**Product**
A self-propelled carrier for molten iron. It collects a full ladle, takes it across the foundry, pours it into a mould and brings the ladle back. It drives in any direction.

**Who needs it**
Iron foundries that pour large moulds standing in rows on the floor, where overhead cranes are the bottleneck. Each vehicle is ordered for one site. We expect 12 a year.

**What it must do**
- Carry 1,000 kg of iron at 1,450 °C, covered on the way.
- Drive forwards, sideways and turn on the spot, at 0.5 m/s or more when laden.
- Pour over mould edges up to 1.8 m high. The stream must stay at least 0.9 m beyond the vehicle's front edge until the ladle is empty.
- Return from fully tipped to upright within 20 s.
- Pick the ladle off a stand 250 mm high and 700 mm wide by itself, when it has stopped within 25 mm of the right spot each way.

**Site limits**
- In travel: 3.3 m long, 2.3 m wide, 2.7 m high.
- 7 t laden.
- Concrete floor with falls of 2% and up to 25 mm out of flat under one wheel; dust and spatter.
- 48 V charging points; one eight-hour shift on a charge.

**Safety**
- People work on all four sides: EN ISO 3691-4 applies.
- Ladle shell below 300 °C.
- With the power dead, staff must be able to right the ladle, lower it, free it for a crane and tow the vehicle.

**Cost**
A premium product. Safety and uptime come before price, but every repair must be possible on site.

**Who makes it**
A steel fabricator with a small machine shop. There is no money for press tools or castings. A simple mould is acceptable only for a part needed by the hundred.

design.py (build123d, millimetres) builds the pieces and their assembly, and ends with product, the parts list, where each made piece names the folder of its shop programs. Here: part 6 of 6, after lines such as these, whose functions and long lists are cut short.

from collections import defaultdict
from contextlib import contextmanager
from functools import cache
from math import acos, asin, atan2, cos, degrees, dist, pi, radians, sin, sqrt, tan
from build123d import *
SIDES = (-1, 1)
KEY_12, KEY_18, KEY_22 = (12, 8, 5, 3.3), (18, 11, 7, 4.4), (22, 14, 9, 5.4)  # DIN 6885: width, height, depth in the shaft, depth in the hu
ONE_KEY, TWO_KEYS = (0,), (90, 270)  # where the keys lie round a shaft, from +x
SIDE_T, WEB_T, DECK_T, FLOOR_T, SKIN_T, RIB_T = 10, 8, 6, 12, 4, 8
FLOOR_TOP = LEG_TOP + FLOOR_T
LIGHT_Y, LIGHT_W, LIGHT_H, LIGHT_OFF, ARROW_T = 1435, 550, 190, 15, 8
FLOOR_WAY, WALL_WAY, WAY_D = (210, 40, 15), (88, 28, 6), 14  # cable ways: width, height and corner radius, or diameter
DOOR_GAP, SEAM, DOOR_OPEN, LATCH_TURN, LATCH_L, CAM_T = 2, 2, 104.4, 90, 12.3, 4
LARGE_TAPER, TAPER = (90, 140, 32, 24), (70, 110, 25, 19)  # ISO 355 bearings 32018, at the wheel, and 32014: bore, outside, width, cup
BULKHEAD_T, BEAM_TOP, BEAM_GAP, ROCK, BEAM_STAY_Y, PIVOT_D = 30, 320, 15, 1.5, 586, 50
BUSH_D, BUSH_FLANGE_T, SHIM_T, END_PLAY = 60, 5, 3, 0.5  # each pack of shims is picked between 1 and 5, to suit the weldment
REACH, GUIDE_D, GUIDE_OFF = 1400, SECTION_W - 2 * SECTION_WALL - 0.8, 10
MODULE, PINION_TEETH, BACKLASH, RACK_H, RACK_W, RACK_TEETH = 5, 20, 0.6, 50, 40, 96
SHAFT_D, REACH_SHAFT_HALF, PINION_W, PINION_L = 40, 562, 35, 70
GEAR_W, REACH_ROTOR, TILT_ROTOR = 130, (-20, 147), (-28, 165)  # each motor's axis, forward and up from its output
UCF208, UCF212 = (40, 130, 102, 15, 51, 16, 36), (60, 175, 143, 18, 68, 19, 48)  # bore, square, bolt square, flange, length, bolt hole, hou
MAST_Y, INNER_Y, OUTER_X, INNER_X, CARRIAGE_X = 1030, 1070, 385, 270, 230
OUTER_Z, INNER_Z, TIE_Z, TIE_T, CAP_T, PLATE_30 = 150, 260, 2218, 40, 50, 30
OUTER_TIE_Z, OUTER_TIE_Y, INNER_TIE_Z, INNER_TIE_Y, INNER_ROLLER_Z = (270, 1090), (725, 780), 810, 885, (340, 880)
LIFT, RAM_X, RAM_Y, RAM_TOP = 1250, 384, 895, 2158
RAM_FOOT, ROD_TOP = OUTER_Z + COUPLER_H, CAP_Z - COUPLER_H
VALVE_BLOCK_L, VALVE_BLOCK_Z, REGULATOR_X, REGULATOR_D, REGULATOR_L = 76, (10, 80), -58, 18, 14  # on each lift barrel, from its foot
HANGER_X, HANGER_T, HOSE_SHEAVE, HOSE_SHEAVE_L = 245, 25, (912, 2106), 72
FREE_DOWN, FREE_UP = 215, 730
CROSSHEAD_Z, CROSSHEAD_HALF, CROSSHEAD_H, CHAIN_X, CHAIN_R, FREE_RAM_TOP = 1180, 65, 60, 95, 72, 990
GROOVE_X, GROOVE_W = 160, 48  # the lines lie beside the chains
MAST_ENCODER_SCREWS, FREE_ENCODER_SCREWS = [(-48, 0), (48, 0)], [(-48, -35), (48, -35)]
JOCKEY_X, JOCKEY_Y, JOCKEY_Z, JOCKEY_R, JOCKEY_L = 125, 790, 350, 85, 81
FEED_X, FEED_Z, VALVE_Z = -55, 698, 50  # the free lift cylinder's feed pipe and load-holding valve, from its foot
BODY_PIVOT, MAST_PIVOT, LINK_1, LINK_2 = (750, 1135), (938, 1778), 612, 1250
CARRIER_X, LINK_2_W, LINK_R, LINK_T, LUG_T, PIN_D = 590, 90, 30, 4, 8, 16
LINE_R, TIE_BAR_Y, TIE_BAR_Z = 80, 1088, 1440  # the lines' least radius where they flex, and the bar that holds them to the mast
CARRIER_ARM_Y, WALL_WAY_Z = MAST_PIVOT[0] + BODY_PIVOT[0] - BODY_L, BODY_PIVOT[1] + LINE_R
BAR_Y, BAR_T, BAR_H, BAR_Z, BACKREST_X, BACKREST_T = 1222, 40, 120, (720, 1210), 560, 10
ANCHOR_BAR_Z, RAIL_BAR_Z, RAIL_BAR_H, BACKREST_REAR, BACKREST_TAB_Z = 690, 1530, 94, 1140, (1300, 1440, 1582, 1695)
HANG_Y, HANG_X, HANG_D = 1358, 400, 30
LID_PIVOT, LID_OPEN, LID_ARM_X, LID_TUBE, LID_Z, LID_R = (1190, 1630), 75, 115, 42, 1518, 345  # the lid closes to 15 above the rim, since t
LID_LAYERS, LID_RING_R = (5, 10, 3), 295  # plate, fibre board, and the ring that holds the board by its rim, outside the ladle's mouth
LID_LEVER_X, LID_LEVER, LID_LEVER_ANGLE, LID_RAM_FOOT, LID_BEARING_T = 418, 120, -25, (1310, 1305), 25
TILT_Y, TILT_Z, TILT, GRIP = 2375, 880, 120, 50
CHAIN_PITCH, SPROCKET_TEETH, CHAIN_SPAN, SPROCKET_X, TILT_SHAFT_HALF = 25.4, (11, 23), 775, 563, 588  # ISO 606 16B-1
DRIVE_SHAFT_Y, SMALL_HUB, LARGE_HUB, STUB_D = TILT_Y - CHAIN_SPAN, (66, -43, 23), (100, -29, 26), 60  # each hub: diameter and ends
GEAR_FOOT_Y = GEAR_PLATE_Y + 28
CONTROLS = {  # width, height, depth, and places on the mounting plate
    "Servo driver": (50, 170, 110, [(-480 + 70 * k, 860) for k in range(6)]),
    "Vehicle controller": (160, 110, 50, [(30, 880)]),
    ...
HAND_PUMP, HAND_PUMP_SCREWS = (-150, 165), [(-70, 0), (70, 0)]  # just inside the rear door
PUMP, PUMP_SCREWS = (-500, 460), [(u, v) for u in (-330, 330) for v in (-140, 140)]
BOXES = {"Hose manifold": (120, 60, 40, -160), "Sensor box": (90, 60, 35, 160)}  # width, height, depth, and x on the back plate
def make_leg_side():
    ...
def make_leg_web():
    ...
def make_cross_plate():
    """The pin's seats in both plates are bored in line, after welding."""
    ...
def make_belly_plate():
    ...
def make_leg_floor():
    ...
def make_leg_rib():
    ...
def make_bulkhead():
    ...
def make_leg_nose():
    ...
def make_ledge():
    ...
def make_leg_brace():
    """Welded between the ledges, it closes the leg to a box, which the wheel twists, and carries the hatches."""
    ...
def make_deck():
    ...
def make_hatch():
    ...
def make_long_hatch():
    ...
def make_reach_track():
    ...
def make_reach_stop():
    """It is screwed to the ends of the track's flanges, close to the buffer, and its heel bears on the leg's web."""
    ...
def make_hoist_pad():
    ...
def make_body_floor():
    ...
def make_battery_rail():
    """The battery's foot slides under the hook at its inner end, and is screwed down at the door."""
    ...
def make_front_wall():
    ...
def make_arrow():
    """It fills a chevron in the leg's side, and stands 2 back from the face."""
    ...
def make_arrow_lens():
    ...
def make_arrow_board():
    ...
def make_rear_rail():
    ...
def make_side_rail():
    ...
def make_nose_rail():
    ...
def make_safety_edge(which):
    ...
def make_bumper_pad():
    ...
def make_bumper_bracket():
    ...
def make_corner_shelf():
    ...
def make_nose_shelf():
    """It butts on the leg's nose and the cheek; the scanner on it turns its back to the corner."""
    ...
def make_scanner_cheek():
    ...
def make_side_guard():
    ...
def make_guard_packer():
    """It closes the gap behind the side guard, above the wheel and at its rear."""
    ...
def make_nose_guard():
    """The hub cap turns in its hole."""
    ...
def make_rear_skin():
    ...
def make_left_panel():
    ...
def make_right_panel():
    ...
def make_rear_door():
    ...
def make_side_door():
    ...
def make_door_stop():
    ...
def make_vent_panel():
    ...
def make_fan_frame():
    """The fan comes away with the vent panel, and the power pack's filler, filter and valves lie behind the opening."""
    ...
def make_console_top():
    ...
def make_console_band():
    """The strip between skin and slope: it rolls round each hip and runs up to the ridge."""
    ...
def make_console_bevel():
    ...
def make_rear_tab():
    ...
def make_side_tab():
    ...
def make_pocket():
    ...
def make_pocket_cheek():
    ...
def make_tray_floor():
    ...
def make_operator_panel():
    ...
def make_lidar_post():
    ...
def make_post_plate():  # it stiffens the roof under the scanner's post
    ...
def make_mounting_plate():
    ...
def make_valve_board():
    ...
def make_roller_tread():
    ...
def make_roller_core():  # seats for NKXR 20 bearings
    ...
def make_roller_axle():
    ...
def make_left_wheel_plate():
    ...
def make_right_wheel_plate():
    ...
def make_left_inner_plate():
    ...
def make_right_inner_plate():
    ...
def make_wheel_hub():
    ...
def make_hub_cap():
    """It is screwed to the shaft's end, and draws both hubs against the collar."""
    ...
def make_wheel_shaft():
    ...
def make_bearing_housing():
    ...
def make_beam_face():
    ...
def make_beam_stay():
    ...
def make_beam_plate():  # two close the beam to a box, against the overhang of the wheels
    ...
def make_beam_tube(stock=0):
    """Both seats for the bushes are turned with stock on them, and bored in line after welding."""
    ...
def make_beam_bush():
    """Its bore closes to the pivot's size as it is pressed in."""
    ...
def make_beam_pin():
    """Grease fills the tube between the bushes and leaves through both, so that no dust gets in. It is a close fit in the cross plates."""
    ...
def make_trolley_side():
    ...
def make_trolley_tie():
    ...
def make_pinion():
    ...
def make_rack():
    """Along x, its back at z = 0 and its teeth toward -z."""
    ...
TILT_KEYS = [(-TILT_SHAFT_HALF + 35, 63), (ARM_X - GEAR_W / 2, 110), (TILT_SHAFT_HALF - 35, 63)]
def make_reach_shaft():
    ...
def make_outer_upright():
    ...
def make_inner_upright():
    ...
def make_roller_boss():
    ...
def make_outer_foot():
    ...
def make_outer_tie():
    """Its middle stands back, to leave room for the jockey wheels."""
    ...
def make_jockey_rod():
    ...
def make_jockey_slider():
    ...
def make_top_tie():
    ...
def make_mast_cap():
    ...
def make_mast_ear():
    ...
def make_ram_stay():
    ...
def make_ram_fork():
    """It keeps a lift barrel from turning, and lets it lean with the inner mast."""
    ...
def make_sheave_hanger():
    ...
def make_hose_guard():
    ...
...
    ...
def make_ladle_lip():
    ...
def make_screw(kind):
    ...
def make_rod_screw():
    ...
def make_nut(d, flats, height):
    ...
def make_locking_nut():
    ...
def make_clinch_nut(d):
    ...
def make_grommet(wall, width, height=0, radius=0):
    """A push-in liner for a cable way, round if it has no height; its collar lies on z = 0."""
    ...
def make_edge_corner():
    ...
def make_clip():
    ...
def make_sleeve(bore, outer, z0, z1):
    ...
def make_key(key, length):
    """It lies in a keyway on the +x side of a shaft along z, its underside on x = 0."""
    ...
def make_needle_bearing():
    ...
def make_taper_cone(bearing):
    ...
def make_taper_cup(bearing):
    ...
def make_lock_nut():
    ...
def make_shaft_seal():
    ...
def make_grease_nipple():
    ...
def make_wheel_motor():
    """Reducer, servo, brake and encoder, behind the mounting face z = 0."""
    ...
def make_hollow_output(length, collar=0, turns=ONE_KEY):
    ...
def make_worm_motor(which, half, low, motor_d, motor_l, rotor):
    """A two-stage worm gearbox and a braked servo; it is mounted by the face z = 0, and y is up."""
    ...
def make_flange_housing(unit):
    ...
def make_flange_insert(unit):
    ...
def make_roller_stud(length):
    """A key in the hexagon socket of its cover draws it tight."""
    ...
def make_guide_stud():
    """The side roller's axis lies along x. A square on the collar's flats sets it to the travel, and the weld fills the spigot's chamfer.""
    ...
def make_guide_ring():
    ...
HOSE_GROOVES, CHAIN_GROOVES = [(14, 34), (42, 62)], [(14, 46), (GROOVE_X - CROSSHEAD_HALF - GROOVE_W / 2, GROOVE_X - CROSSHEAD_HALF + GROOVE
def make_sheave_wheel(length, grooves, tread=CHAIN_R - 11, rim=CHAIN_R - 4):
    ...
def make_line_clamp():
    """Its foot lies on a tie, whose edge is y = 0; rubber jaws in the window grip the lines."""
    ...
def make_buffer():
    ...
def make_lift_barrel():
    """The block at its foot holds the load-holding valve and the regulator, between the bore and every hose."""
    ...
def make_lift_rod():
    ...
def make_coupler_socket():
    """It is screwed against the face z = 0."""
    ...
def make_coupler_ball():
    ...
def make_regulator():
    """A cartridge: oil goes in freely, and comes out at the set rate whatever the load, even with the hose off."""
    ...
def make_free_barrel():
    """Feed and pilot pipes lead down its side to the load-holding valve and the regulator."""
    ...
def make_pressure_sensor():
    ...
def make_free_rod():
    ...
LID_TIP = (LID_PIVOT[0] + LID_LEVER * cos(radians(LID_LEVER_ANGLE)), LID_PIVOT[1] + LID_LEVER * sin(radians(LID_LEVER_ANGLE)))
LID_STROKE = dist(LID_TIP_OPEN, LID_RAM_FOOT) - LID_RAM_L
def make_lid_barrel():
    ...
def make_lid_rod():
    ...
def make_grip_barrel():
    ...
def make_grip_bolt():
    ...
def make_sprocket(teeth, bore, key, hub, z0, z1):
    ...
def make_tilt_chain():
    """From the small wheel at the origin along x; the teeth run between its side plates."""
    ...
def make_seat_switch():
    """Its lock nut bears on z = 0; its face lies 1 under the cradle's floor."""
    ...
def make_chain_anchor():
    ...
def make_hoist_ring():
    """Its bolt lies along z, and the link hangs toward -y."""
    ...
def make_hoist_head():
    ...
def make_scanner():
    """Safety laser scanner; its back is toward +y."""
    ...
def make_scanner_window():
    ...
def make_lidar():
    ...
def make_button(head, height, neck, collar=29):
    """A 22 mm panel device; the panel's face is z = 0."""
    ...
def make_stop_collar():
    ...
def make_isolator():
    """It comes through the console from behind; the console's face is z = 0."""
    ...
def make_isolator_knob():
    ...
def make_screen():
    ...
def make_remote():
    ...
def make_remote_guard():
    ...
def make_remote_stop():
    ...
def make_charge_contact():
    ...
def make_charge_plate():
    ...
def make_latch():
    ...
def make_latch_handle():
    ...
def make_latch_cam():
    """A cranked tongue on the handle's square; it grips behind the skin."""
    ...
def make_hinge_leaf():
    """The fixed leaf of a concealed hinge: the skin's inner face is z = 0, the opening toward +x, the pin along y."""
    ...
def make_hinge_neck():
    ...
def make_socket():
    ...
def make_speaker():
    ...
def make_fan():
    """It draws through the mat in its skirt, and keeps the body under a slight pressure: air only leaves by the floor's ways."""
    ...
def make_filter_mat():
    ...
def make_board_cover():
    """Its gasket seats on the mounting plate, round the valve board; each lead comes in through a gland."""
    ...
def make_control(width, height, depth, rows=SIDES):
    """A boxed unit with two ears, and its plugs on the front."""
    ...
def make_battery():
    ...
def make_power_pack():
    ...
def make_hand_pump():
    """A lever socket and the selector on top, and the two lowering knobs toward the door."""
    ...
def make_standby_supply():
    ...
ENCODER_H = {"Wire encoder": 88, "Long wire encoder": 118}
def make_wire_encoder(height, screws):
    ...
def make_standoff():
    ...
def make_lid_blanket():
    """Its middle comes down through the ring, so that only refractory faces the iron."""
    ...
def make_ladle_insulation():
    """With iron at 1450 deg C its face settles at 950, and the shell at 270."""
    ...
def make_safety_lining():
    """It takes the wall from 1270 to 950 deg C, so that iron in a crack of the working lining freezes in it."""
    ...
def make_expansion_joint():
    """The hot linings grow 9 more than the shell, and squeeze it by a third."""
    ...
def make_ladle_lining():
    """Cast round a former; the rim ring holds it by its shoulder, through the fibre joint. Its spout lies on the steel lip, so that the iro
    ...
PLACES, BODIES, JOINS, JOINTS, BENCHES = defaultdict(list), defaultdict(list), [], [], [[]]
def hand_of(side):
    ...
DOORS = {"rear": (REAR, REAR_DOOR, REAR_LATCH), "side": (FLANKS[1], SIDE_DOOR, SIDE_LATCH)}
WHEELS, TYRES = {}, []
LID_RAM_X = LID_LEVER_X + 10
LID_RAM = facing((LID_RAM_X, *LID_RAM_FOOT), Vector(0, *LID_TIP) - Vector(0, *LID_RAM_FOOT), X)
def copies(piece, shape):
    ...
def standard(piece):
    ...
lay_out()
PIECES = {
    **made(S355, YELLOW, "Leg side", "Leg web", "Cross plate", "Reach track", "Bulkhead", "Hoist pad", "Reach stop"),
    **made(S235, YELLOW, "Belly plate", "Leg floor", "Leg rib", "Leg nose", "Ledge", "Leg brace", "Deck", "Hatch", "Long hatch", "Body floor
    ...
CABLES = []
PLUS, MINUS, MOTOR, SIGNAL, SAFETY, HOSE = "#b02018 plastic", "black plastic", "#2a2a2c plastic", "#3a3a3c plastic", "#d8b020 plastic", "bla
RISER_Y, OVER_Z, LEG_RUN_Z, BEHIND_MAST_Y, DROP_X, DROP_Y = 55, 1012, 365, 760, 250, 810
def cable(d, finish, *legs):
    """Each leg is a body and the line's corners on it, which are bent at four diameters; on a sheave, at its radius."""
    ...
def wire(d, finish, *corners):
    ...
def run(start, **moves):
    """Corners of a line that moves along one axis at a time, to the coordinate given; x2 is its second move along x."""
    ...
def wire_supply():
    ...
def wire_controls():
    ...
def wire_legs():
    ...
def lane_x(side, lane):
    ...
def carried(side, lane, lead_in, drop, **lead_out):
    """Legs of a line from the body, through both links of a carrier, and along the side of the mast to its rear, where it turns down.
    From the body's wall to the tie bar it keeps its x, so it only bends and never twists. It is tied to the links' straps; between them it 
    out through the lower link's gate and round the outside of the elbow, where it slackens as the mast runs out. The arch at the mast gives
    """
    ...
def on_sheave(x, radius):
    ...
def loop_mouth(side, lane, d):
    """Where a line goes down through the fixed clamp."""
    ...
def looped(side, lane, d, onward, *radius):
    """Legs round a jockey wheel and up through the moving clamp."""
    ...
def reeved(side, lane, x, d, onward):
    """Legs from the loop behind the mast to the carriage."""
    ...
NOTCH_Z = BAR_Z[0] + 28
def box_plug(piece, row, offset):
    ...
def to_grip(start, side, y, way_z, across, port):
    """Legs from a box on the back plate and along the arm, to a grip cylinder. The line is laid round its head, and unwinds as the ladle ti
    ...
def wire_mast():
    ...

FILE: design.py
def pipe_mast():
    def from_pump(lane):
        return run((lane_x(-1, lane), PUMP[1] + 80, FLOOR_TOP + 365), y=PUMP[1] + 80 + LINE_R - 4, z=WALL_WAY_Z)

    def to_feed(x, z):
        return lambda start: run(start, z=z) + run((x, INNER_TIE_Y + 15, z), y=MAST_Y - 12)
    port, feed, (low, high) = RAM_X - VALVE_BLOCK_L, INNER_Z + FEED_Z, (RAM_FOOT + z for z in VALVE_BLOCK_Z)
    *legs, (body, corners, radius) = carried(-1, 6, from_pump(6), (-DROP_X, DROP_Y), z=INNER_TIE_Z - 100)
    cable(14, HOSE, *legs, (body, corners + [(-DROP_X, RAM_Y, INNER_TIE_Z - 250)] + run((LINE_R - port, RAM_Y, INNER_TIE_Z - 350), z=high - 14, x=-port), radius))
    cable(14, HOSE, ("trolley", [(s * port, RAM_Y, low + 32) for s in SIDES]))
    cable(14, HOSE, *carried(-1, 5, from_pump(5), loop_mouth(-1, 0, 14), z=OUTER_TIE_Z[1]), *looped(-1, 0, 14, to_feed(FEED_X, feed - 6), JOCKEY_R))
    # Each stage has its own pilot line, from the power pack or the hand pump, so that the stage that is to stand still stays locked
    pilot, inlet = Vector(PUMP[0] - 30, PUMP[1] + 50, FLOOR_TOP + 380), Vector(port + 14, RAM_Y - 14, low + 12)
    cable(7, HOSE, *carried(1, 0, run(pilot, x=-375, y=605, z=WALL_WAY_Z, x2=lane_x(1, 0)), (DROP_X + 20, DROP_Y - 15), z=inlet.Z, x=inlet.X, y=inlet.Y))
    cable(7, HOSE, ("trolley", [(s * port, RAM_Y, inlet.Z) for s in SIDES]))
    cable(7, HOSE, *carried(-1, 0, from_pump(0), loop_mouth(-1, 5, 7), z=OUTER_TIE_Z[1]), *looped(-1, 5, 7, to_feed(FEED_X - 6, feed + 12)))
    # The hand pump draws from the tank, and feeds both pilots, the lid's opening line and the bolts' drawing line through shuttle valves; both lift lines drain by its hand valves
    for k in range(7):
        column, row = k % 4, k // 4
        start = Vector(HAND_PUMP[0] - 55, HAND_PUMP[1] - 21 + 14 * column, FLOOR_TOP + 30 + 18 * row)
        wire(7, HOSE, *run(start, x=-718 + 14 * column, y=GEAR_FOOT_Y + 18 - 18 * row, z=FLOOR_TOP + 350 + 18 * row, y2=PUMP[1] - 20))
    for k in range(4):
        x, box = -GROOVE_X + 17 - 11 * k, box_plug("Hose manifold", -1, 17 - 11 * k)
        if k < 2:
            mouth = (LID_RAM * Pos(-18, 0, (48, 48 + LID_STROKE)[k])).position
            onward, last = run((x, BAR_Y + 80 - 10 * k, NOTCH_Z), z=1000 + 12 * k, x=mouth.X - 70 - 12 * k, z2=BAR_Z[1] + 60), [("lid barrel", run((mouth.X - 70 - 12 * k, mouth.Y, mouth.Z - 30), z=mouth.Z, x=mouth.X))]
        else:
            onward, last = run((x, BAR_Y + 130, NOTCH_Z), z=box.Z, y=box.Y), []
        cable(7, HOSE, *carried(-1, 4 - k, from_pump(4 - k), loop_mouth(-1, k + 1, 7), z=OUTER_TIE_Z[1]), *reeved(-1, k + 1, x, 7, onward), *last)
    for s in SIDES:
        for n in SIDES:
            cable(7, HOSE, *to_grip(box_plug("Hose manifold", 1, s * (36 + 6 * n)), s, HANG_Y + 12 - 5 * n, ARM_WAY_Z[2], 4 * n, n > 0))
        for way, body, z in ((-1, "inner mast", INNER_TIE_Z + TIE_T), (1, "carriage", ANCHOR_BAR_Z + PLATE_30)):
            x, y = s * CHAIN_X, MAST_Y + way * CHAIN_R
            quarter = [(x, MAST_Y, CROSSHEAD_Z + CHAIN_R), *on_sheave(x, CHAIN_R)[1][::way][3:]]
            cable(20, "blackened steel", ("crosshead", quarter, CHAIN_R), (body, run((x, y, z + 70), z=z + 55)))


for lay in (wire_supply, wire_controls, wire_legs, wire_mast, pipe_mast):
    lay()


if __name__ == "__main__":
    assembly = Compound(children=[
        *copies("Leg side", make_leg_side()),  # Leg side
        *copies("Leg web", make_leg_web()),  # Leg web
        *copies("Cross plate", make_cross_plate()),  # Cross plate
        *copies("Reach track", make_reach_track()),  # Reach track
        *copies("Bulkhead", make_bulkhead()),  # Bulkhead
        *copies("Hoist pad", make_hoist_pad()),  # Hoist pad

        *copies("Reach stop", make_reach_stop()),  # Reach stop
        *copies("Belly plate", make_belly_plate()),  # Belly plate
        *copies("Leg floor", make_leg_floor()),  # Leg floor
        *copies("Leg rib", make_leg_rib()),  # Leg rib
        *copies("Leg nose", make_leg_nose()),  # Leg nose
        *copies("Ledge", make_ledge()),  # Ledge
        *copies("Leg brace", make_leg_brace()),  # Leg brace
        *copies("Deck", make_deck()),  # Deck
        *copies("Hatch", make_hatch()),  # Hatch
        *copies("Long hatch", make_long_hatch()),  # Long hatch
        *copies("Body floor", make_body_floor()),  # Body floor
        *copies("Battery rail", make_battery_rail()),  # Battery rail
        *copies("Front wall", make_front_wall()),  # Front wall
        *copies("Rear skin", make_rear_skin()),  # Rear skin
        *copies("Left panel", make_left_panel()),  # Left panel
        *copies("Right panel", make_right_panel()),  # Right panel
        *copies("Rear door", make_rear_door()),  # Rear door
        *copies("Side door", make_side_door()),  # Side door
        *copies("Door stop", make_door_stop()),  # Door stop
        *copies("Vent panel", make_vent_panel()),  # Vent panel
        *copies("Fan frame", make_fan_frame()),  # Fan frame
        *copies("Corner shelf", make_corner_shelf()),  # Corner shelf
        *copies("Nose shelf", make_nose_shelf()),  # Nose shelf
        *copies("Scanner cheek", make_scanner_cheek()),  # Scanner cheek
        *copies("Side guard", make_side_guard()),  # Side guard
        *copies("Guard packer", make_guard_packer()),  # Guard packer
        *copies("Nose guard", make_nose_guard()),  # Nose guard
        *copies("Bumper pad", make_bumper_pad()),  # Bumper pad
        *copies("Bumper bracket", make_bumper_bracket()),  # Bumper bracket
        *copies("Rear rail", make_rear_rail()),  # Rear rail
        *copies("Side rail", make_side_rail()),  # Side rail
        *copies("Nose rail", make_nose_rail()),  # Nose rail
        *copies("Pivot lug", make_pivot_lug()),  # Pivot lug
        *copies("Lower link", make_lower_link()),  # Lower link
        *copies("Upper link", make_upper_link()),  # Upper link
        *copies("Carrier arm", make_carrier_arm()),  # Carrier arm
        *copies("Hose guard", make_hose_guard()),  # Hose guard
        *copies("Backrest tab", make_backrest_tab()),  # Backrest tab
        *copies("Guide cheek", make_guide_cheek()),  # Guide cheek
        *copies("Guide plate", make_guide_plate()),  # Guide plate
        *copies("Guide spool", make_guide_spool()),  # Guide spool
        *copies("Bobbin lug", make_bobbin_lug()),  # Bobbin lug
        *copies("Lid arm", make_lid_arm()),  # Lid arm
        *copies("Lid hanger", make_lid_hanger()),  # Lid hanger
        *copies("Lid lug", make_lid_lug()),  # Lid lug
        *copies("Lid plate", make_lid_plate()),  # Lid plate
        *copies("Link strap", make_link_strap()),  # Link strap
        *copies("Tie bar", make_tie_bar()),  # Tie bar
        *copies("Operator panel", make_operator_panel()),  # Operator panel
        *copies("Post plate", make_post_plate()),  # Post plate
        *copies("Console top", make_console_top()),  # Console top
        *copies("Console band", make_console_band()),  # Console band
        *copies("Console bevel", make_console_bevel()),  # Console bevel
        *copies("Rear tab", make_rear_tab()),  # Rear tab
        *copies("Side tab", make_side_tab()),  # Side tab
        *copies("Pocket", make_pocket()),  # Pocket
        *copies("Pocket cheek", make_pocket_cheek()),  # Pocket cheek
        *copies("Tray floor", make_tray_floor()),  # Tray floor
        *copies("Beam face", make_beam_face()),  # Beam face
        *copies("Beam stay", make_beam_stay()),  # Beam stay
        *copies("Beam plate", make_beam_plate()),  # Beam plate
        *copies("Beam tube", make_beam_tube()),  # Beam tube
        *copies("Trolley side", make_trolley_side()),  # Trolley side
        *copies("Trolley tie", make_trolley_tie()),  # Trolley tie
        *copies("Outer upright", make_outer_upright()),  # Outer upright
        *copies("Inner upright", make_inner_upright()),  # Inner upright
        *copies("Roller boss", make_roller_boss()),  # Roller boss
        *copies("Outer foot", make_outer_foot()),  # Outer foot
        *copies("Outer tie", make_outer_tie()),  # Outer tie
        *copies("Jockey rod", make_jockey_rod()),  # Jockey rod
        *copies("Jockey slider", make_jockey_slider()),  # Jockey slider
        *copies("Top tie", make_top_tie()),  # Top tie
        *copies("Mast cap", make_mast_cap()),  # Mast cap
        *copies("Mast ear", make_mast_ear()),  # Mast ear
        *copies("Ram stay", make_ram_stay()),  # Ram stay
        *copies("Ram fork", make_ram_fork()),  # Ram fork
        *copies("Sheave hanger", make_sheave_hanger()),  # Sheave hanger
        *copies("Inner foot", make_inner_foot()),  # Inner foot
        *copies("Carriage stop", make_carriage_stop()),  # Carriage stop
        *copies("Inner tie", make_inner_tie()),  # Inner tie
        *copies("Crosshead", make_crosshead()),  # Crosshead
        *copies("Carriage plate", make_carriage_plate()),  # Carriage plate
        *copies("Upper bar", make_upper_bar()),  # Upper bar
        *copies("Lower bar", make_lower_bar()),  # Lower bar
        *copies("Anchor bar", make_anchor_bar()),  # Anchor bar
        *copies("Carriage lug", make_carriage_lug()),  # Carriage lug
        *copies("Backrest side", make_backrest_side()),  # Backrest side
        *copies("Backrest rail", make_backrest_rail()),  # Backrest rail
        *copies("Lid bearing", make_lid_bearing()),  # Lid bearing
        *copies("Lid shaft", make_lid_shaft()),  # Lid shaft
        *copies("Lid knuckle", make_lid_knuckle()),  # Lid knuckle
        *copies("Lid lever", make_lid_lever()),  # Lid lever
        *copies("Ram lug", make_ram_lug()),  # Ram lug
        *copies("Back plate", make_back_plate()),  # Back plate
        *copies("Hanger cheek", make_hanger_cheek()),  # Hanger cheek
        *copies("Arm root", make_arm_root()),  # Arm root
        *copies("Arm plate", make_arm_plate()),  # Arm plate
        *copies("Arm cover", make_arm_cover()),  # Arm cover
        *copies("Arm post", make_arm_post()),  # Arm post
        *copies("Arm floor", make_arm_floor()),  # Arm floor
        *copies("Arm keel", make_arm_keel()),  # Arm keel
        *copies("Arm rib", make_arm_rib()),  # Arm rib
        *copies("Cradle", make_cradle()),  # Cradle
        *copies("Stub shaft", make_stub_shaft()),  # Stub shaft
        *copies("Stub flange", make_stub_flange()),  # Stub flange
        *copies("Left ladle shell", make_left_ladle_shell()),  # Left ladle shell
        *copies("Right ladle shell", make_right_ladle_shell()),  # Right ladle shell
        *copies("Ladle base", make_ladle_base()),  # Ladle base
        *copies("Trunnion pad", make_trunnion_pad()),  # Trunnion pad
        *copies("Pad rib", make_pad_rib()),  # Pad rib
        *copies("Trunnion", make_trunnion()),  # Trunnion
        *copies("Ladle lug", make_ladle_lug()),  # Ladle lug
        *copies("Ladle lip", make_ladle_lip()),  # Ladle lip
        *copies("Rim ring", make_rim_ring()),  # Rim ring
        *copies("Left shield", make_left_shield()),  # Left shield
        *copies("Right shield", make_right_shield()),  # Right shield
        *copies("Left shield top", make_left_shield_top()),  # Left shield top
        *copies("Right shield top", make_right_shield_top()),  # Right shield top
        *copies("Lid shield", make_lid_shield()),  # Lid shield
        *copies("Heat screen", make_heat_screen()),  # Heat screen
        *copies("Bearing housing", make_bearing_housing()),  # Bearing housing
        *copies("Beam pin", make_beam_pin()),  # Beam pin
        *copies("Pinion", make_pinion()),  # Pinion
        *copies("Mast pin", make_mast_pin()),  # Mast pin
        *copies("Elbow pin", make_elbow_pin()),  # Elbow pin
        *copies("Body pin", make_body_pin()),  # Body pin
        *copies("Spool pin", make_spool_pin()),  # Spool pin
        *copies("Ram pin", make_ram_pin()),  # Ram pin
        *copies("Rack", make_rack()),  # Rack
        *copies("Reach shaft", make_reach_shaft()),  # Reach shaft
        *copies("Wheel shaft", make_wheel_shaft()),  # Wheel shaft
        *copies("Hanger pin", make_hanger_pin()),  # Hanger pin
        *copies("Tilt shaft", make_tilt_shaft()),  # Tilt shaft
        *copies("Hand shaft", make_hand_shaft()),  # Hand shaft
        *copies("Mounting plate", make_mounting_plate()),  # Mounting plate
        *copies("Roller axle", make_roller_axle()),  # Roller axle
        *copies("Left wheel plate", make_left_wheel_plate()),  # Left wheel plate
        *copies("Right wheel plate", make_right_wheel_plate()),  # Right wheel plate
        *copies("Left inner plate", make_left_inner_plate()),  # Left inner plate
        *copies("Right inner plate", make_right_inner_plate()),  # Right inner plate
        *copies("Wheel hub", make_wheel_hub()),  # Wheel hub
        *copies("Roller core", make_roller_core()),  # Roller core
        *copies("Hub cap", make_hub_cap()),  # Hub cap
        *copies("Lidar post", make_lidar_post()),  # Lidar post
        *copies("Hose bobbin", make_hose_bobbin()),  # Hose bobbin
        *copies("Roller tread", make_roller_tread()),  # Roller tread
        *copies("Beam bush", make_beam_bush()),  # Beam bush
        *copies("Arrow", make_arrow()),  # Arrow
        *copies("Arrow lens", make_arrow_lens()),  # Arrow lens
        *copies("Arrow board", make_arrow_board()),  # Arrow board
        *copies("Valve board", make_valve_board()),  # Valve board
        *copies("Needle bearing", make_needle_bearing()),  # Needle bearing
        *copies("Taper cup", make_taper_cup(TAPER)),  # Taper cup
        *copies("Taper cone", make_taper_cone(TAPER)),  # Taper cone
        *copies("Large taper cup", make_taper_cup(LARGE_TAPER)),  # Large taper cup
        *copies("Large taper cone", make_taper_cone(LARGE_TAPER)),  # Large taper cone
        *copies("Grease nipple", make_grease_nipple()),  # Grease nipple
        *copies("Beam shim", make_sleeve(PIVOT_D + 0.1, 63, 0, SHIM_T)),  # Beam shim
        *copies("Shaft seal", make_shaft_seal()),  # Shaft seal
        *copies("Lock nut", make_lock_nut()),  # Lock nut
        *copies("Key 12", make_key(KEY_12, 50)),  # Key 12
        *copies("Sprocket key", make_key(KEY_12, TILT_KEYS[0][1])),  # Sprocket key
        *copies("Long key 12", make_key(KEY_12, TILT_KEYS[1][1])),  # Long key 12
        *copies("Key 22", make_key(KEY_22, 100)),  # Key 22
        *copies("Short key 18", make_key(KEY_18, STUB_KEY_L)),  # Short key 18
        *copies("Wheel motor", make_wheel_motor()),  # Wheel motor
        *copies("Wheel motor output", make_hollow_output(71.9)),  # Wheel motor output
        *copies("Reach motor", make_worm_motor("reach", 95, 85, 100, 200, REACH_ROTOR)),  # Reach motor
        *copies("Reach motor output", make_hollow_output(GEAR_W, 20)),  # Reach motor output
        *copies("Tilt motor", make_worm_motor("tilt", 98, 105, 110, 230, TILT_ROTOR)),  # Tilt motor
        *copies("Tilt motor output", make_hollow_output(GEAR_W, 20, TWO_KEYS)),  # Tilt motor output
        *copies("Flange bearing 208", make_flange_housing(UCF208)),  # Flange bearing 208
        *copies("Bearing insert 208", make_flange_insert(UCF208)),  # Bearing insert 208
        *copies("Flange bearing 212", make_flange_housing(UCF212)),  # Flange bearing 212
        *copies("Bearing insert 212", make_flange_insert(UCF212)),  # Bearing insert 212
        *copies("Guide roller stud", make_guide_stud()),  # Guide roller stud
        *copies("Guide roller", make_guide_ring()),  # Guide roller
        *copies("Sheave stud", make_roller_stud(HOSE_SHEAVE_L)),  # Sheave stud
        *copies("Sheave", make_sheave_wheel(HOSE_SHEAVE_L, HOSE_GROOVES)),  # Sheave
        *copies("Chain sheave stud", make_roller_stud(130)),  # Chain sheave stud
        *copies("Chain sheave", make_sheave_wheel(130, CHAIN_GROOVES)),  # Chain sheave
        *copies("Jockey wheel stud", make_roller_stud(JOCKEY_L)),  # Jockey wheel stud
        *copies("Jockey wheel", make_sheave_wheel(JOCKEY_L, [(13, JOCKEY_L - 8)], JOCKEY_R, JOCKEY_R + 15)),  # Jockey wheel
        *copies("Line clamp", make_line_clamp()),  # Line clamp
        *copies("Buffer", make_buffer()),  # Buffer
        *copies("Lift barrel", make_lift_barrel()),  # Lift barrel
        *copies("Lift rod", make_lift_rod()),  # Lift rod
        *copies("Coupler socket", make_coupler_socket()),  # Coupler socket
        *copies("Coupler ball", make_coupler_ball()),  # Coupler ball
        *copies("Lift regulator", make_regulator()),  # Lift regulator
        *copies("Free lift regulator", make_regulator()),  # Free lift regulator
        *copies("Countersunk screw M16x70", make_rod_screw()),  # Countersunk screw M16x70
        *copies("Free lift barrel", make_free_barrel()),  # Free lift barrel
        *copies("Free lift rod", make_free_rod()),  # Free lift rod
        *copies("Lid barrel", make_lid_barrel()),  # Lid barrel
        *copies("Lid rod", make_lid_rod()),  # Lid rod
        *copies("Grip barrel", make_grip_barrel()),  # Grip barrel
        *copies("Grip bolt", make_grip_bolt()),  # Grip bolt
        *copies("Small sprocket", make_sprocket(SPROCKET_TEETH[0], SHAFT_D, KEY_12, *SMALL_HUB)),  # Small sprocket
        *copies("Large sprocket", make_sprocket(SPROCKET_TEETH[1], STUB_D, KEY_18, *LARGE_HUB)),  # Large sprocket
        *copies("Tilt chain", make_tilt_chain()),  # Tilt chain
        *copies("Seat switch", make_seat_switch()),  # Seat switch
        *copies("Chain anchor", make_chain_anchor()),  # Chain anchor
        *copies("Lid bush", make_sleeve(SHAFT_D + 0.06, 44.06, 0, LID_BEARING_T)),  # Lid bush
        *copies("Lid blanket", make_lid_blanket()),  # Lid blanket
        *copies("Ladle lining", make_ladle_lining()),  # Ladle lining
        *copies("Ladle insulation", make_ladle_insulation()),  # Ladle insulation
        *copies("Safety lining", make_safety_lining()),  # Safety lining
        *copies("Expansion joint", make_expansion_joint()),  # Expansion joint
        *copies("Hoist ring", make_hoist_ring()),  # Hoist ring
        *copies("Hoist bolt", make_hoist_head()),  # Hoist bolt
        *copies("Rear safety edge", make_safety_edge("Rear")),  # Rear safety edge
        *copies("Side safety edge", make_safety_edge("Side")),  # Side safety edge
        *copies("Nose safety edge", make_safety_edge("Nose")),  # Nose safety edge
        *copies("Edge corner", make_edge_corner()),  # Edge corner
        *copies("Floor grommet", make_grommet(FLOOR_T, *FLOOR_WAY)),  # Floor grommet
        *copies("Wall grommet", make_grommet(SKIN_T, *WALL_WAY)),  # Wall grommet
        *copies("Grommet", make_grommet(SKIN_T, WAY_D)),  # Grommet
        *copies("Safety scanner", make_scanner()),  # Safety scanner
        *copies("Scanner window", make_scanner_window()),  # Scanner window
        *copies("Navigation scanner", make_lidar()),  # Navigation scanner
        *copies("Stop button", make_button(38, 38, 22)),  # Stop button
        *copies("Stop collar", make_stop_collar()),  # Stop collar
        *copies("Isolator", make_isolator()),  # Isolator
        *copies("Isolator knob", make_isolator_knob()),  # Isolator knob
        *copies("Key switch", make_button(26, 18, 24)),  # Key switch
        *copies("Push button", make_button(24, 9, 22)),  # Push button
        *copies("Selector", make_button(12, 20, 10)),  # Selector
        *copies("Ring nut", make_nut(22, 27, 6)),  # Ring nut
        *copies("Screen", make_screen()),  # Screen
        *copies("Remote", make_remote()),  # Remote
        *copies("Remote guard", make_remote_guard()),  # Remote guard
        *copies("Remote stop", make_remote_stop()),  # Remote stop
        *copies("Charge plate", make_charge_plate()),  # Charge plate
        *copies("Charge contact", make_charge_contact()),  # Charge contact
        *copies("Latch", make_latch()),  # Latch
        *copies("Latch handle", make_latch_handle()),  # Latch handle
        *copies("Latch cam", make_latch_cam()),  # Latch cam
        *copies("Hinge leaf", make_hinge_leaf()),  # Hinge leaf
        *copies("Hinge neck", make_hinge_neck()),  # Hinge neck
        *copies("Weld bush", make_sleeve(4, 20, 0, LIGHT_OFF)),  # Weld bush
        *copies("Weld boss", make_sleeve(8, 25, 0, LID_LAYERS[1])),  # Weld boss
        *copies("Pendant socket", make_socket()),  # Pendant socket
        *copies("Speaker", make_speaker()),  # Speaker
        *copies("Fan", make_fan()),  # Fan
        *copies("Filter mat", make_filter_mat()),  # Filter mat
        *copies("Board cover", make_board_cover()),  # Board cover
        *copies("Servo driver", make_control(*CONTROLS["Servo driver"][:3], (-1, 0, 1))),  # Servo driver
        *copies("Vehicle controller", make_control(*CONTROLS["Vehicle controller"][:3])),  # Vehicle controller
        *copies("Safety controller", make_control(*CONTROLS["Safety controller"][:3], (-1, 0, 1))),  # Safety controller
        *copies("Radio receiver", make_control(*CONTROLS["Radio receiver"][:3])),  # Radio receiver
        *copies("Converter", make_control(*CONTROLS["Converter"][:3])),  # Converter
        *copies("Pump controller", make_control(*CONTROLS["Pump controller"][:3])),  # Pump controller
        *copies("Contactor", make_control(*CONTROLS["Contactor"][:3], (-1, 0, 1))),  # Contactor
        *copies("Precharge unit", make_control(*CONTROLS["Precharge unit"][:3])),  # Precharge unit
        *copies("Main fuse", make_control(*CONTROLS["Main fuse"][:3])),  # Main fuse
        *copies("Control fuse", make_control(*CONTROLS["Control fuse"][:3])),  # Control fuse
        *copies("Terminal rail", make_control(*CONTROLS["Terminal rail"][:3])),  # Terminal rail
        *copies("Hose manifold", make_control(*BOXES["Hose manifold"][:3])),  # Hose manifold
        *copies("Sensor box", make_control(*BOXES["Sensor box"][:3])),  # Sensor box
        *copies("Standoff", make_standoff()),  # Standoff
        *copies("Battery", make_battery()),  # Battery
        *copies("Power pack", make_power_pack()),  # Power pack
        *copies("Hand pump", make_hand_pump()),  # Hand pump
        *copies("Standby supply", make_standby_supply()),  # Standby supply
        *copies("Wire encoder", make_wire_encoder(ENCODER_H["Wire encoder"], FREE_ENCODER_SCREWS)),  # Wire encoder
        *copies("Long wire encoder", make_wire_encoder(ENCODER_H["Long wire encoder"], MAST_ENCODER_SCREWS)),  # Long wire encoder
        *copies("Pressure sensor", make_pressure_sensor()),  # Pressure sensor
        *copies("Nut M20", make_locking_nut()),  # Nut M20
        *copies("Clinch nut M4", make_clinch_nut(4)),  # Clinch nut M4
        *copies("Clinch nut M5", make_clinch_nut(5)),  # Clinch nut M5
        *copies("Clip", make_clip()),  # Clip
        *copies("Washer M20", make_sleeve(21, 37, 0, 3)),  # Washer M20
        *copies("Button screw M4x6", make_screw(standard("Button screw M4x6"))),  # Button screw M4x6
        *copies("Button screw M4x8", make_screw(standard("Button screw M4x8"))),  # Button screw M4x8
        *copies("Button screw M5x10", make_screw(standard("Button screw M5x10"))),  # Button screw M5x10
        *copies("Button screw M6x10", make_screw(standard("Button screw M6x10"))),  # Button screw M6x10
        *copies("Button screw M6x16", make_screw(standard("Button screw M6x16"))),  # Button screw M6x16
        *copies("Button screw M8x12", make_screw(standard("Button screw M8x12"))),  # Button screw M8x12
        *copies("Cap screw M3x6", make_screw(standard("Cap screw M3x6"))),  # Cap screw M3x6
        *copies("Cap screw M4x10", make_screw(standard("Cap screw M4x10"))),  # Cap screw M4x10
        *copies("Cap screw M4x50", make_screw(standard("Cap screw M4x50"))),  # Cap screw M4x50
        *copies("Cap screw M5x8", make_screw(standard("Cap screw M5x8"))),  # Cap screw M5x8
        *copies("Cap screw M5x12", make_screw(standard("Cap screw M5x12"))),  # Cap screw M5x12
        *copies("Cap screw M5x16", make_screw(standard("Cap screw M5x16"))),  # Cap screw M5x16
        *copies("Cap screw M5x20", make_screw(standard("Cap screw M5x20"))),  # Cap screw M5x20
        *copies("Cap screw M6x12", make_screw(standard("Cap screw M6x12"))),  # Cap screw M6x12
        *copies("Cap screw M6x30", make_screw(standard("Cap screw M6x30"))),  # Cap screw M6x30
        *copies("Cap screw M6x90", make_screw(standard("Cap screw M6x90"))),  # Cap screw M6x90
        *copies("Cap screw M8x16", make_screw(standard("Cap screw M8x16"))),  # Cap screw M8x16
        *copies("Cap screw M8x20", make_screw(standard("Cap screw M8x20"))),  # Cap screw M8x20
        *copies("Cap screw M8x25", make_screw(standard("Cap screw M8x25"))),  # Cap screw M8x25
        *copies("Cap screw M8x45", make_screw(standard("Cap screw M8x45"))),  # Cap screw M8x45
        *copies("Cap screw M10x20", make_screw(standard("Cap screw M10x20"))),  # Cap screw M10x20
        *copies("Cap screw M10x30", make_screw(standard("Cap screw M10x30"))),  # Cap screw M10x30
        *copies("Cap screw M10x35", make_screw(standard("Cap screw M10x35"))),  # Cap screw M10x35
        *copies("Cap screw M10x60", make_screw(standard("Cap screw M10x60"))),  # Cap screw M10x60
        *copies("Cap screw M12x30", make_screw(standard("Cap screw M12x30"))),  # Cap screw M12x30
        *copies("Cap screw M12x35", make_screw(standard("Cap screw M12x35"))),  # Cap screw M12x35
        *copies("Cap screw M12x45", make_screw(standard("Cap screw M12x45"))),  # Cap screw M12x45
        *copies("Cap screw M12x50", make_screw(standard("Cap screw M12x50"))),  # Cap screw M12x50
        *copies("Cap screw M14x30", make_screw(standard("Cap screw M14x30"))),  # Cap screw M14x30
        *copies("Cap screw M16x35", make_screw(standard("Cap screw M16x35"))),  # Cap screw M16x35
        *copies("Cap screw M16x50", make_screw(standard("Cap screw M16x50"))),  # Cap screw M16x50
        *copies("Cap screw M16x70", make_screw(standard("Cap screw M16x70"))),  # Cap screw M16x70
        *copies("Cap screw M16x80", make_screw(standard("Cap screw M16x80"))),  # Cap screw M16x80
        *copies("Cap screw M20x50", make_screw(standard("Cap screw M20x50"))),  # Cap screw M20x50
        *copies("Set screw M5x6", make_screw(standard("Set screw M5x6"))),  # Set screw M5x6
        *copies("Set screw M8x10", make_screw(standard("Set screw M8x10"))),  # Set screw M8x10
    ])
    product = {
        "name": "Omnidirectional molten-iron ladle carrier",
        "yearly": 12,
        "pieces": PIECES,
        "bodies": dict(BODIES),
        "joins": JOINS,
        "joints": JOINTS,
        "stops": [
            {"joint": "rock", "at": ROCK, "between": ["Beam plate-1", "Leg web-1"]},
            {"joint": "rock", "at": -ROCK, "between": ["Beam plate-1", "Leg web-2"]},
            *[{"joint": f"{name} door", "at": 0, "between": [f"{name.title()} door-1", f"Door stop-{2 * k + 1}"]} for k, name in enumerate(DOORS)],
            {"joint": "rear door", "at": DOOR_OPEN, "between": ["Hinge neck-1", "Rear skin-1"]},
            {"joint": "side door", "at": DOOR_OPEN, "between": ["Hinge neck-3", "Right panel-1"]},
            {"joint": "reach", "at": 0, "between": ["Buffer-1", "Cross plate-2"]},
            {"joint": "reach", "at": REACH, "between": ["Buffer-2", "Reach stop-1"]},
            {"joint": "mast lift", "at": 0, "between": ["Mast cap-1", "Top tie-1"]},
            {"joint": "mast lift", "at": LIFT, "between": ["Lift rod-1", "Lift barrel-1"]},
            {"joint": "free lift", "at": -FREE_DOWN, "between": ["Carriage plate-1", "Carriage stop-1"]},
            {"joint": "free lift", "at": FREE_UP, "between": ["Carriage plate-1", "Mast cap-1"]},
            *[{"joint": f"{hand_of(s)} grip", "at": end, "between": [f"Grip bolt-{k + 1}", f"Grip barrel-{k + 1}"]} for k, s in enumerate(SIDES) for end in (0, GRIP)],
        ],
        "loops": [
            *[{"between": [f"{hand_of(s)} upper link", "trolley"], "at": [s * CARRIER_X, *MAST_PIVOT], "axis": [1, 0, 0]} for s in SIDES],
            {"between": ["lid rod", "lid"], "at": [LID_RAM_X, *LID_TIP], "axis": [1, 0, 0]},
        ],
        "couples": [
            {"follows": "reach shaft", "drive": "reach", "ratio": 360 / (pi * MODULE * PINION_TEETH), "between": ["Pinion-1", "Rack-1"]},
            {"follows": "crosshead", "drive": "free lift", "ratio": 0.5, "cable": True},  # it is the crosshead that drives, through the leaf chains
            *[{"follows": f"{hand_of(s)} jockey", "drive": "mast lift", "ratio": 0.5, "cable": True} for s in SIDES],
            {"follows": "tilt shaft", "drive": "tilt", "between": ["Small sprocket-1", "Large sprocket-1"], "belt": "Tilt chain-1"},
        ],
        "drives": [
            *[{"joint": wheel, "by": motor, "rated": 260, "peak": 520, "speed": 180, "brake": True} for wheel, motor in WHEELS.items()],
            {"joint": "reach", "by": ["Reach motor-1", "Reach motor output-1"], "rated": 6000, "peak": 10000, "speed": 100, "brake": True},
            # The cylinders have no brake, but each has a check valve on its barrel that holds it; the mast's rating is that of its two cylinders together
            {"joint": "mast lift", "by": ["Lift barrel-1", "Lift rod-1"], "rated": 36000, "peak": 40000, "speed": 130, "brake": True},
            {"joint": "free lift", "by": ["Free lift barrel-1", "Free lift rod-1"], "rated": 32000, "peak": 35000, "speed": 150, "brake": True},
            {"joint": "tilt", "by": ["Tilt motor-1", "Tilt motor output-1"], "rated": 2300, "peak": 3500, "speed": 7, "brake": True},
            {"joint": "lid", "by": ["Lid barrel-1", "Lid rod-1"], "rated": 600, "peak": 680, "speed": 20, "brake": True},
            *[{"joint": f"{hand_of(s)} grip", "by": [f"Grip barrel-{k + 1}", f"Grip bolt-{k + 1}"], "rated": 3000, "peak": 3700, "speed": 30, "brake": True} for k, s in enumerate(SIDES)],
        ],
        "tools": [{"on": "Ladle lining-1", "at": [0, TILT_Y, TILT_Z - 150], "payload_kg": 1000}],
        "carries": [{"on": ["Ladle lining-1"], "newtons": 9810}],
        "rolls": {"along": [1, 0, 0], "wheels": TYRES},  # by its Mecanum rollers it also runs along y and turns on the spot
        # 48 V, 250 A, both poles isolated from the frame: battery 400 Ah - main fuse - isolator - first and third contactor in series - terminal rail.
        #   The first closes without load; the precharge unit then bridges the third through 10 ohm until the drivers are charged.
        #   The second contactor joins the charge contacts behind the isolator; they are dead until the vehicle has docked.
        #   Servo drivers 1 to 6 (40 A, 100 A peak; supply 2 x 6 mm2, fused on the rail): four wheels, reach and tilt; each has a motor and brake
        #   cable (4 x 4 + 2 x 1 mm2), an encoder cable and a safe-torque-off lead. Pump controller (250 A; 50 mm2): pump motor.
        # 48 V, 60 A, 20 Ah: standby supply - its own fuse and contactor - terminal rail (2 x 6 mm2), which also charges it; a second lead keeps the converter up.
        #   The safety controller closes that contactor only with the key at "recover" and the reset button held. One axis at a time then runs slowly,
        #   with the battery, the main fuse or a contactor dead: the ladle is righted at any height, the mast drawn in and the truck driven clear.
        # 24 V, 20 A: isolator - control fuse 16 A - converter - terminal rail - vehicle controller, safety controller and valve board.
        #   Vehicle controller: CAN to the drivers, the pump controller, the radio receiver, both wire encoders, the pressure sensor and the sensor box
        #   (seat, grip and lid switches); screen, selectors, start button, navigation scanner, speaker, pendant socket and charge contactor; nine outputs
        #   to the valve board. It shoots the bolts only with both trunnions seated, and tips only with these seated, the bolts shot and the lid open.
        #   It weighs the ladle by the free lift's pressure: with over 1.1 t of iron it only sets it down. With the mast out it creeps at 0.1 m/s.
        #   Valve board (2 A a channel; varnished, under its cover): six valve coils, two arrow lights, fan.
        #   Safety controller, in two channels: three stop buttons, the radio receiver's stop output (the remote's button, or a lost link), key, reset,
        #   two scanners, the safety edges and both contactors' mirror contacts. It has an output and a lead for each of the two pilot coils.
        #   Scanners and edges take the torque off wheels and reach, and the supply off the valves and the pilot coils; the tilt stays live, to right the ladle.
        #   A stop button or the radio's stop takes the torque off all six drivers and drops every contactor, so that every brake falls.
        # Fire-resistant fluid, 160 bar, through the left carrier: mast lift and free lift (a hose and a coil each; they sink through the pump), the free lift's pilot,
        #   lid and grips (two hoses and two coils each). Through the right carrier: the mast's pilot. No lift cylinder sinks without its own stage's pilot,
        #   nor faster than the regulator on its barrel lets it; a stage that outruns its command has its pilot dropped.
        # With no power at all: the tilt's hand shaft rights the ladle, through the left shield. The hand pump inside the rear door lowers each stage, opens the lid
        #   and draws the bolts, so that a crane can take the ladle. The reach motor has a hand release and a hexagon; the wheel brakes' releases lie under the decks' hatches.
        "cables": CABLES,
        "order": BENCHES[0],
        "show": [
            {"move": {"roll": 700, "free lift": 500}, "seconds": 1.2},
            {"move": {"reach": REACH, "mast lift": 400, "lid": LID_OPEN}, "seconds": 1.4},
            {"move": {"tilt": 105}, "seconds": 1.2},
            {"move": {"tilt": 0}, "seconds": 0.8},
            {"move": {"reach": 0, "free lift": 0, "mast lift": 0, "lid": 0}, "seconds": 1.2},
            {"move": {"roll": 0, "left grip": GRIP, "right grip": GRIP}, "seconds": 0.8},
            {"move": {"left grip": 0, "right grip": 0}, "seconds": 0.2},
        ],
        "spec": {"grams": 4400000, "volts": 48},
    }
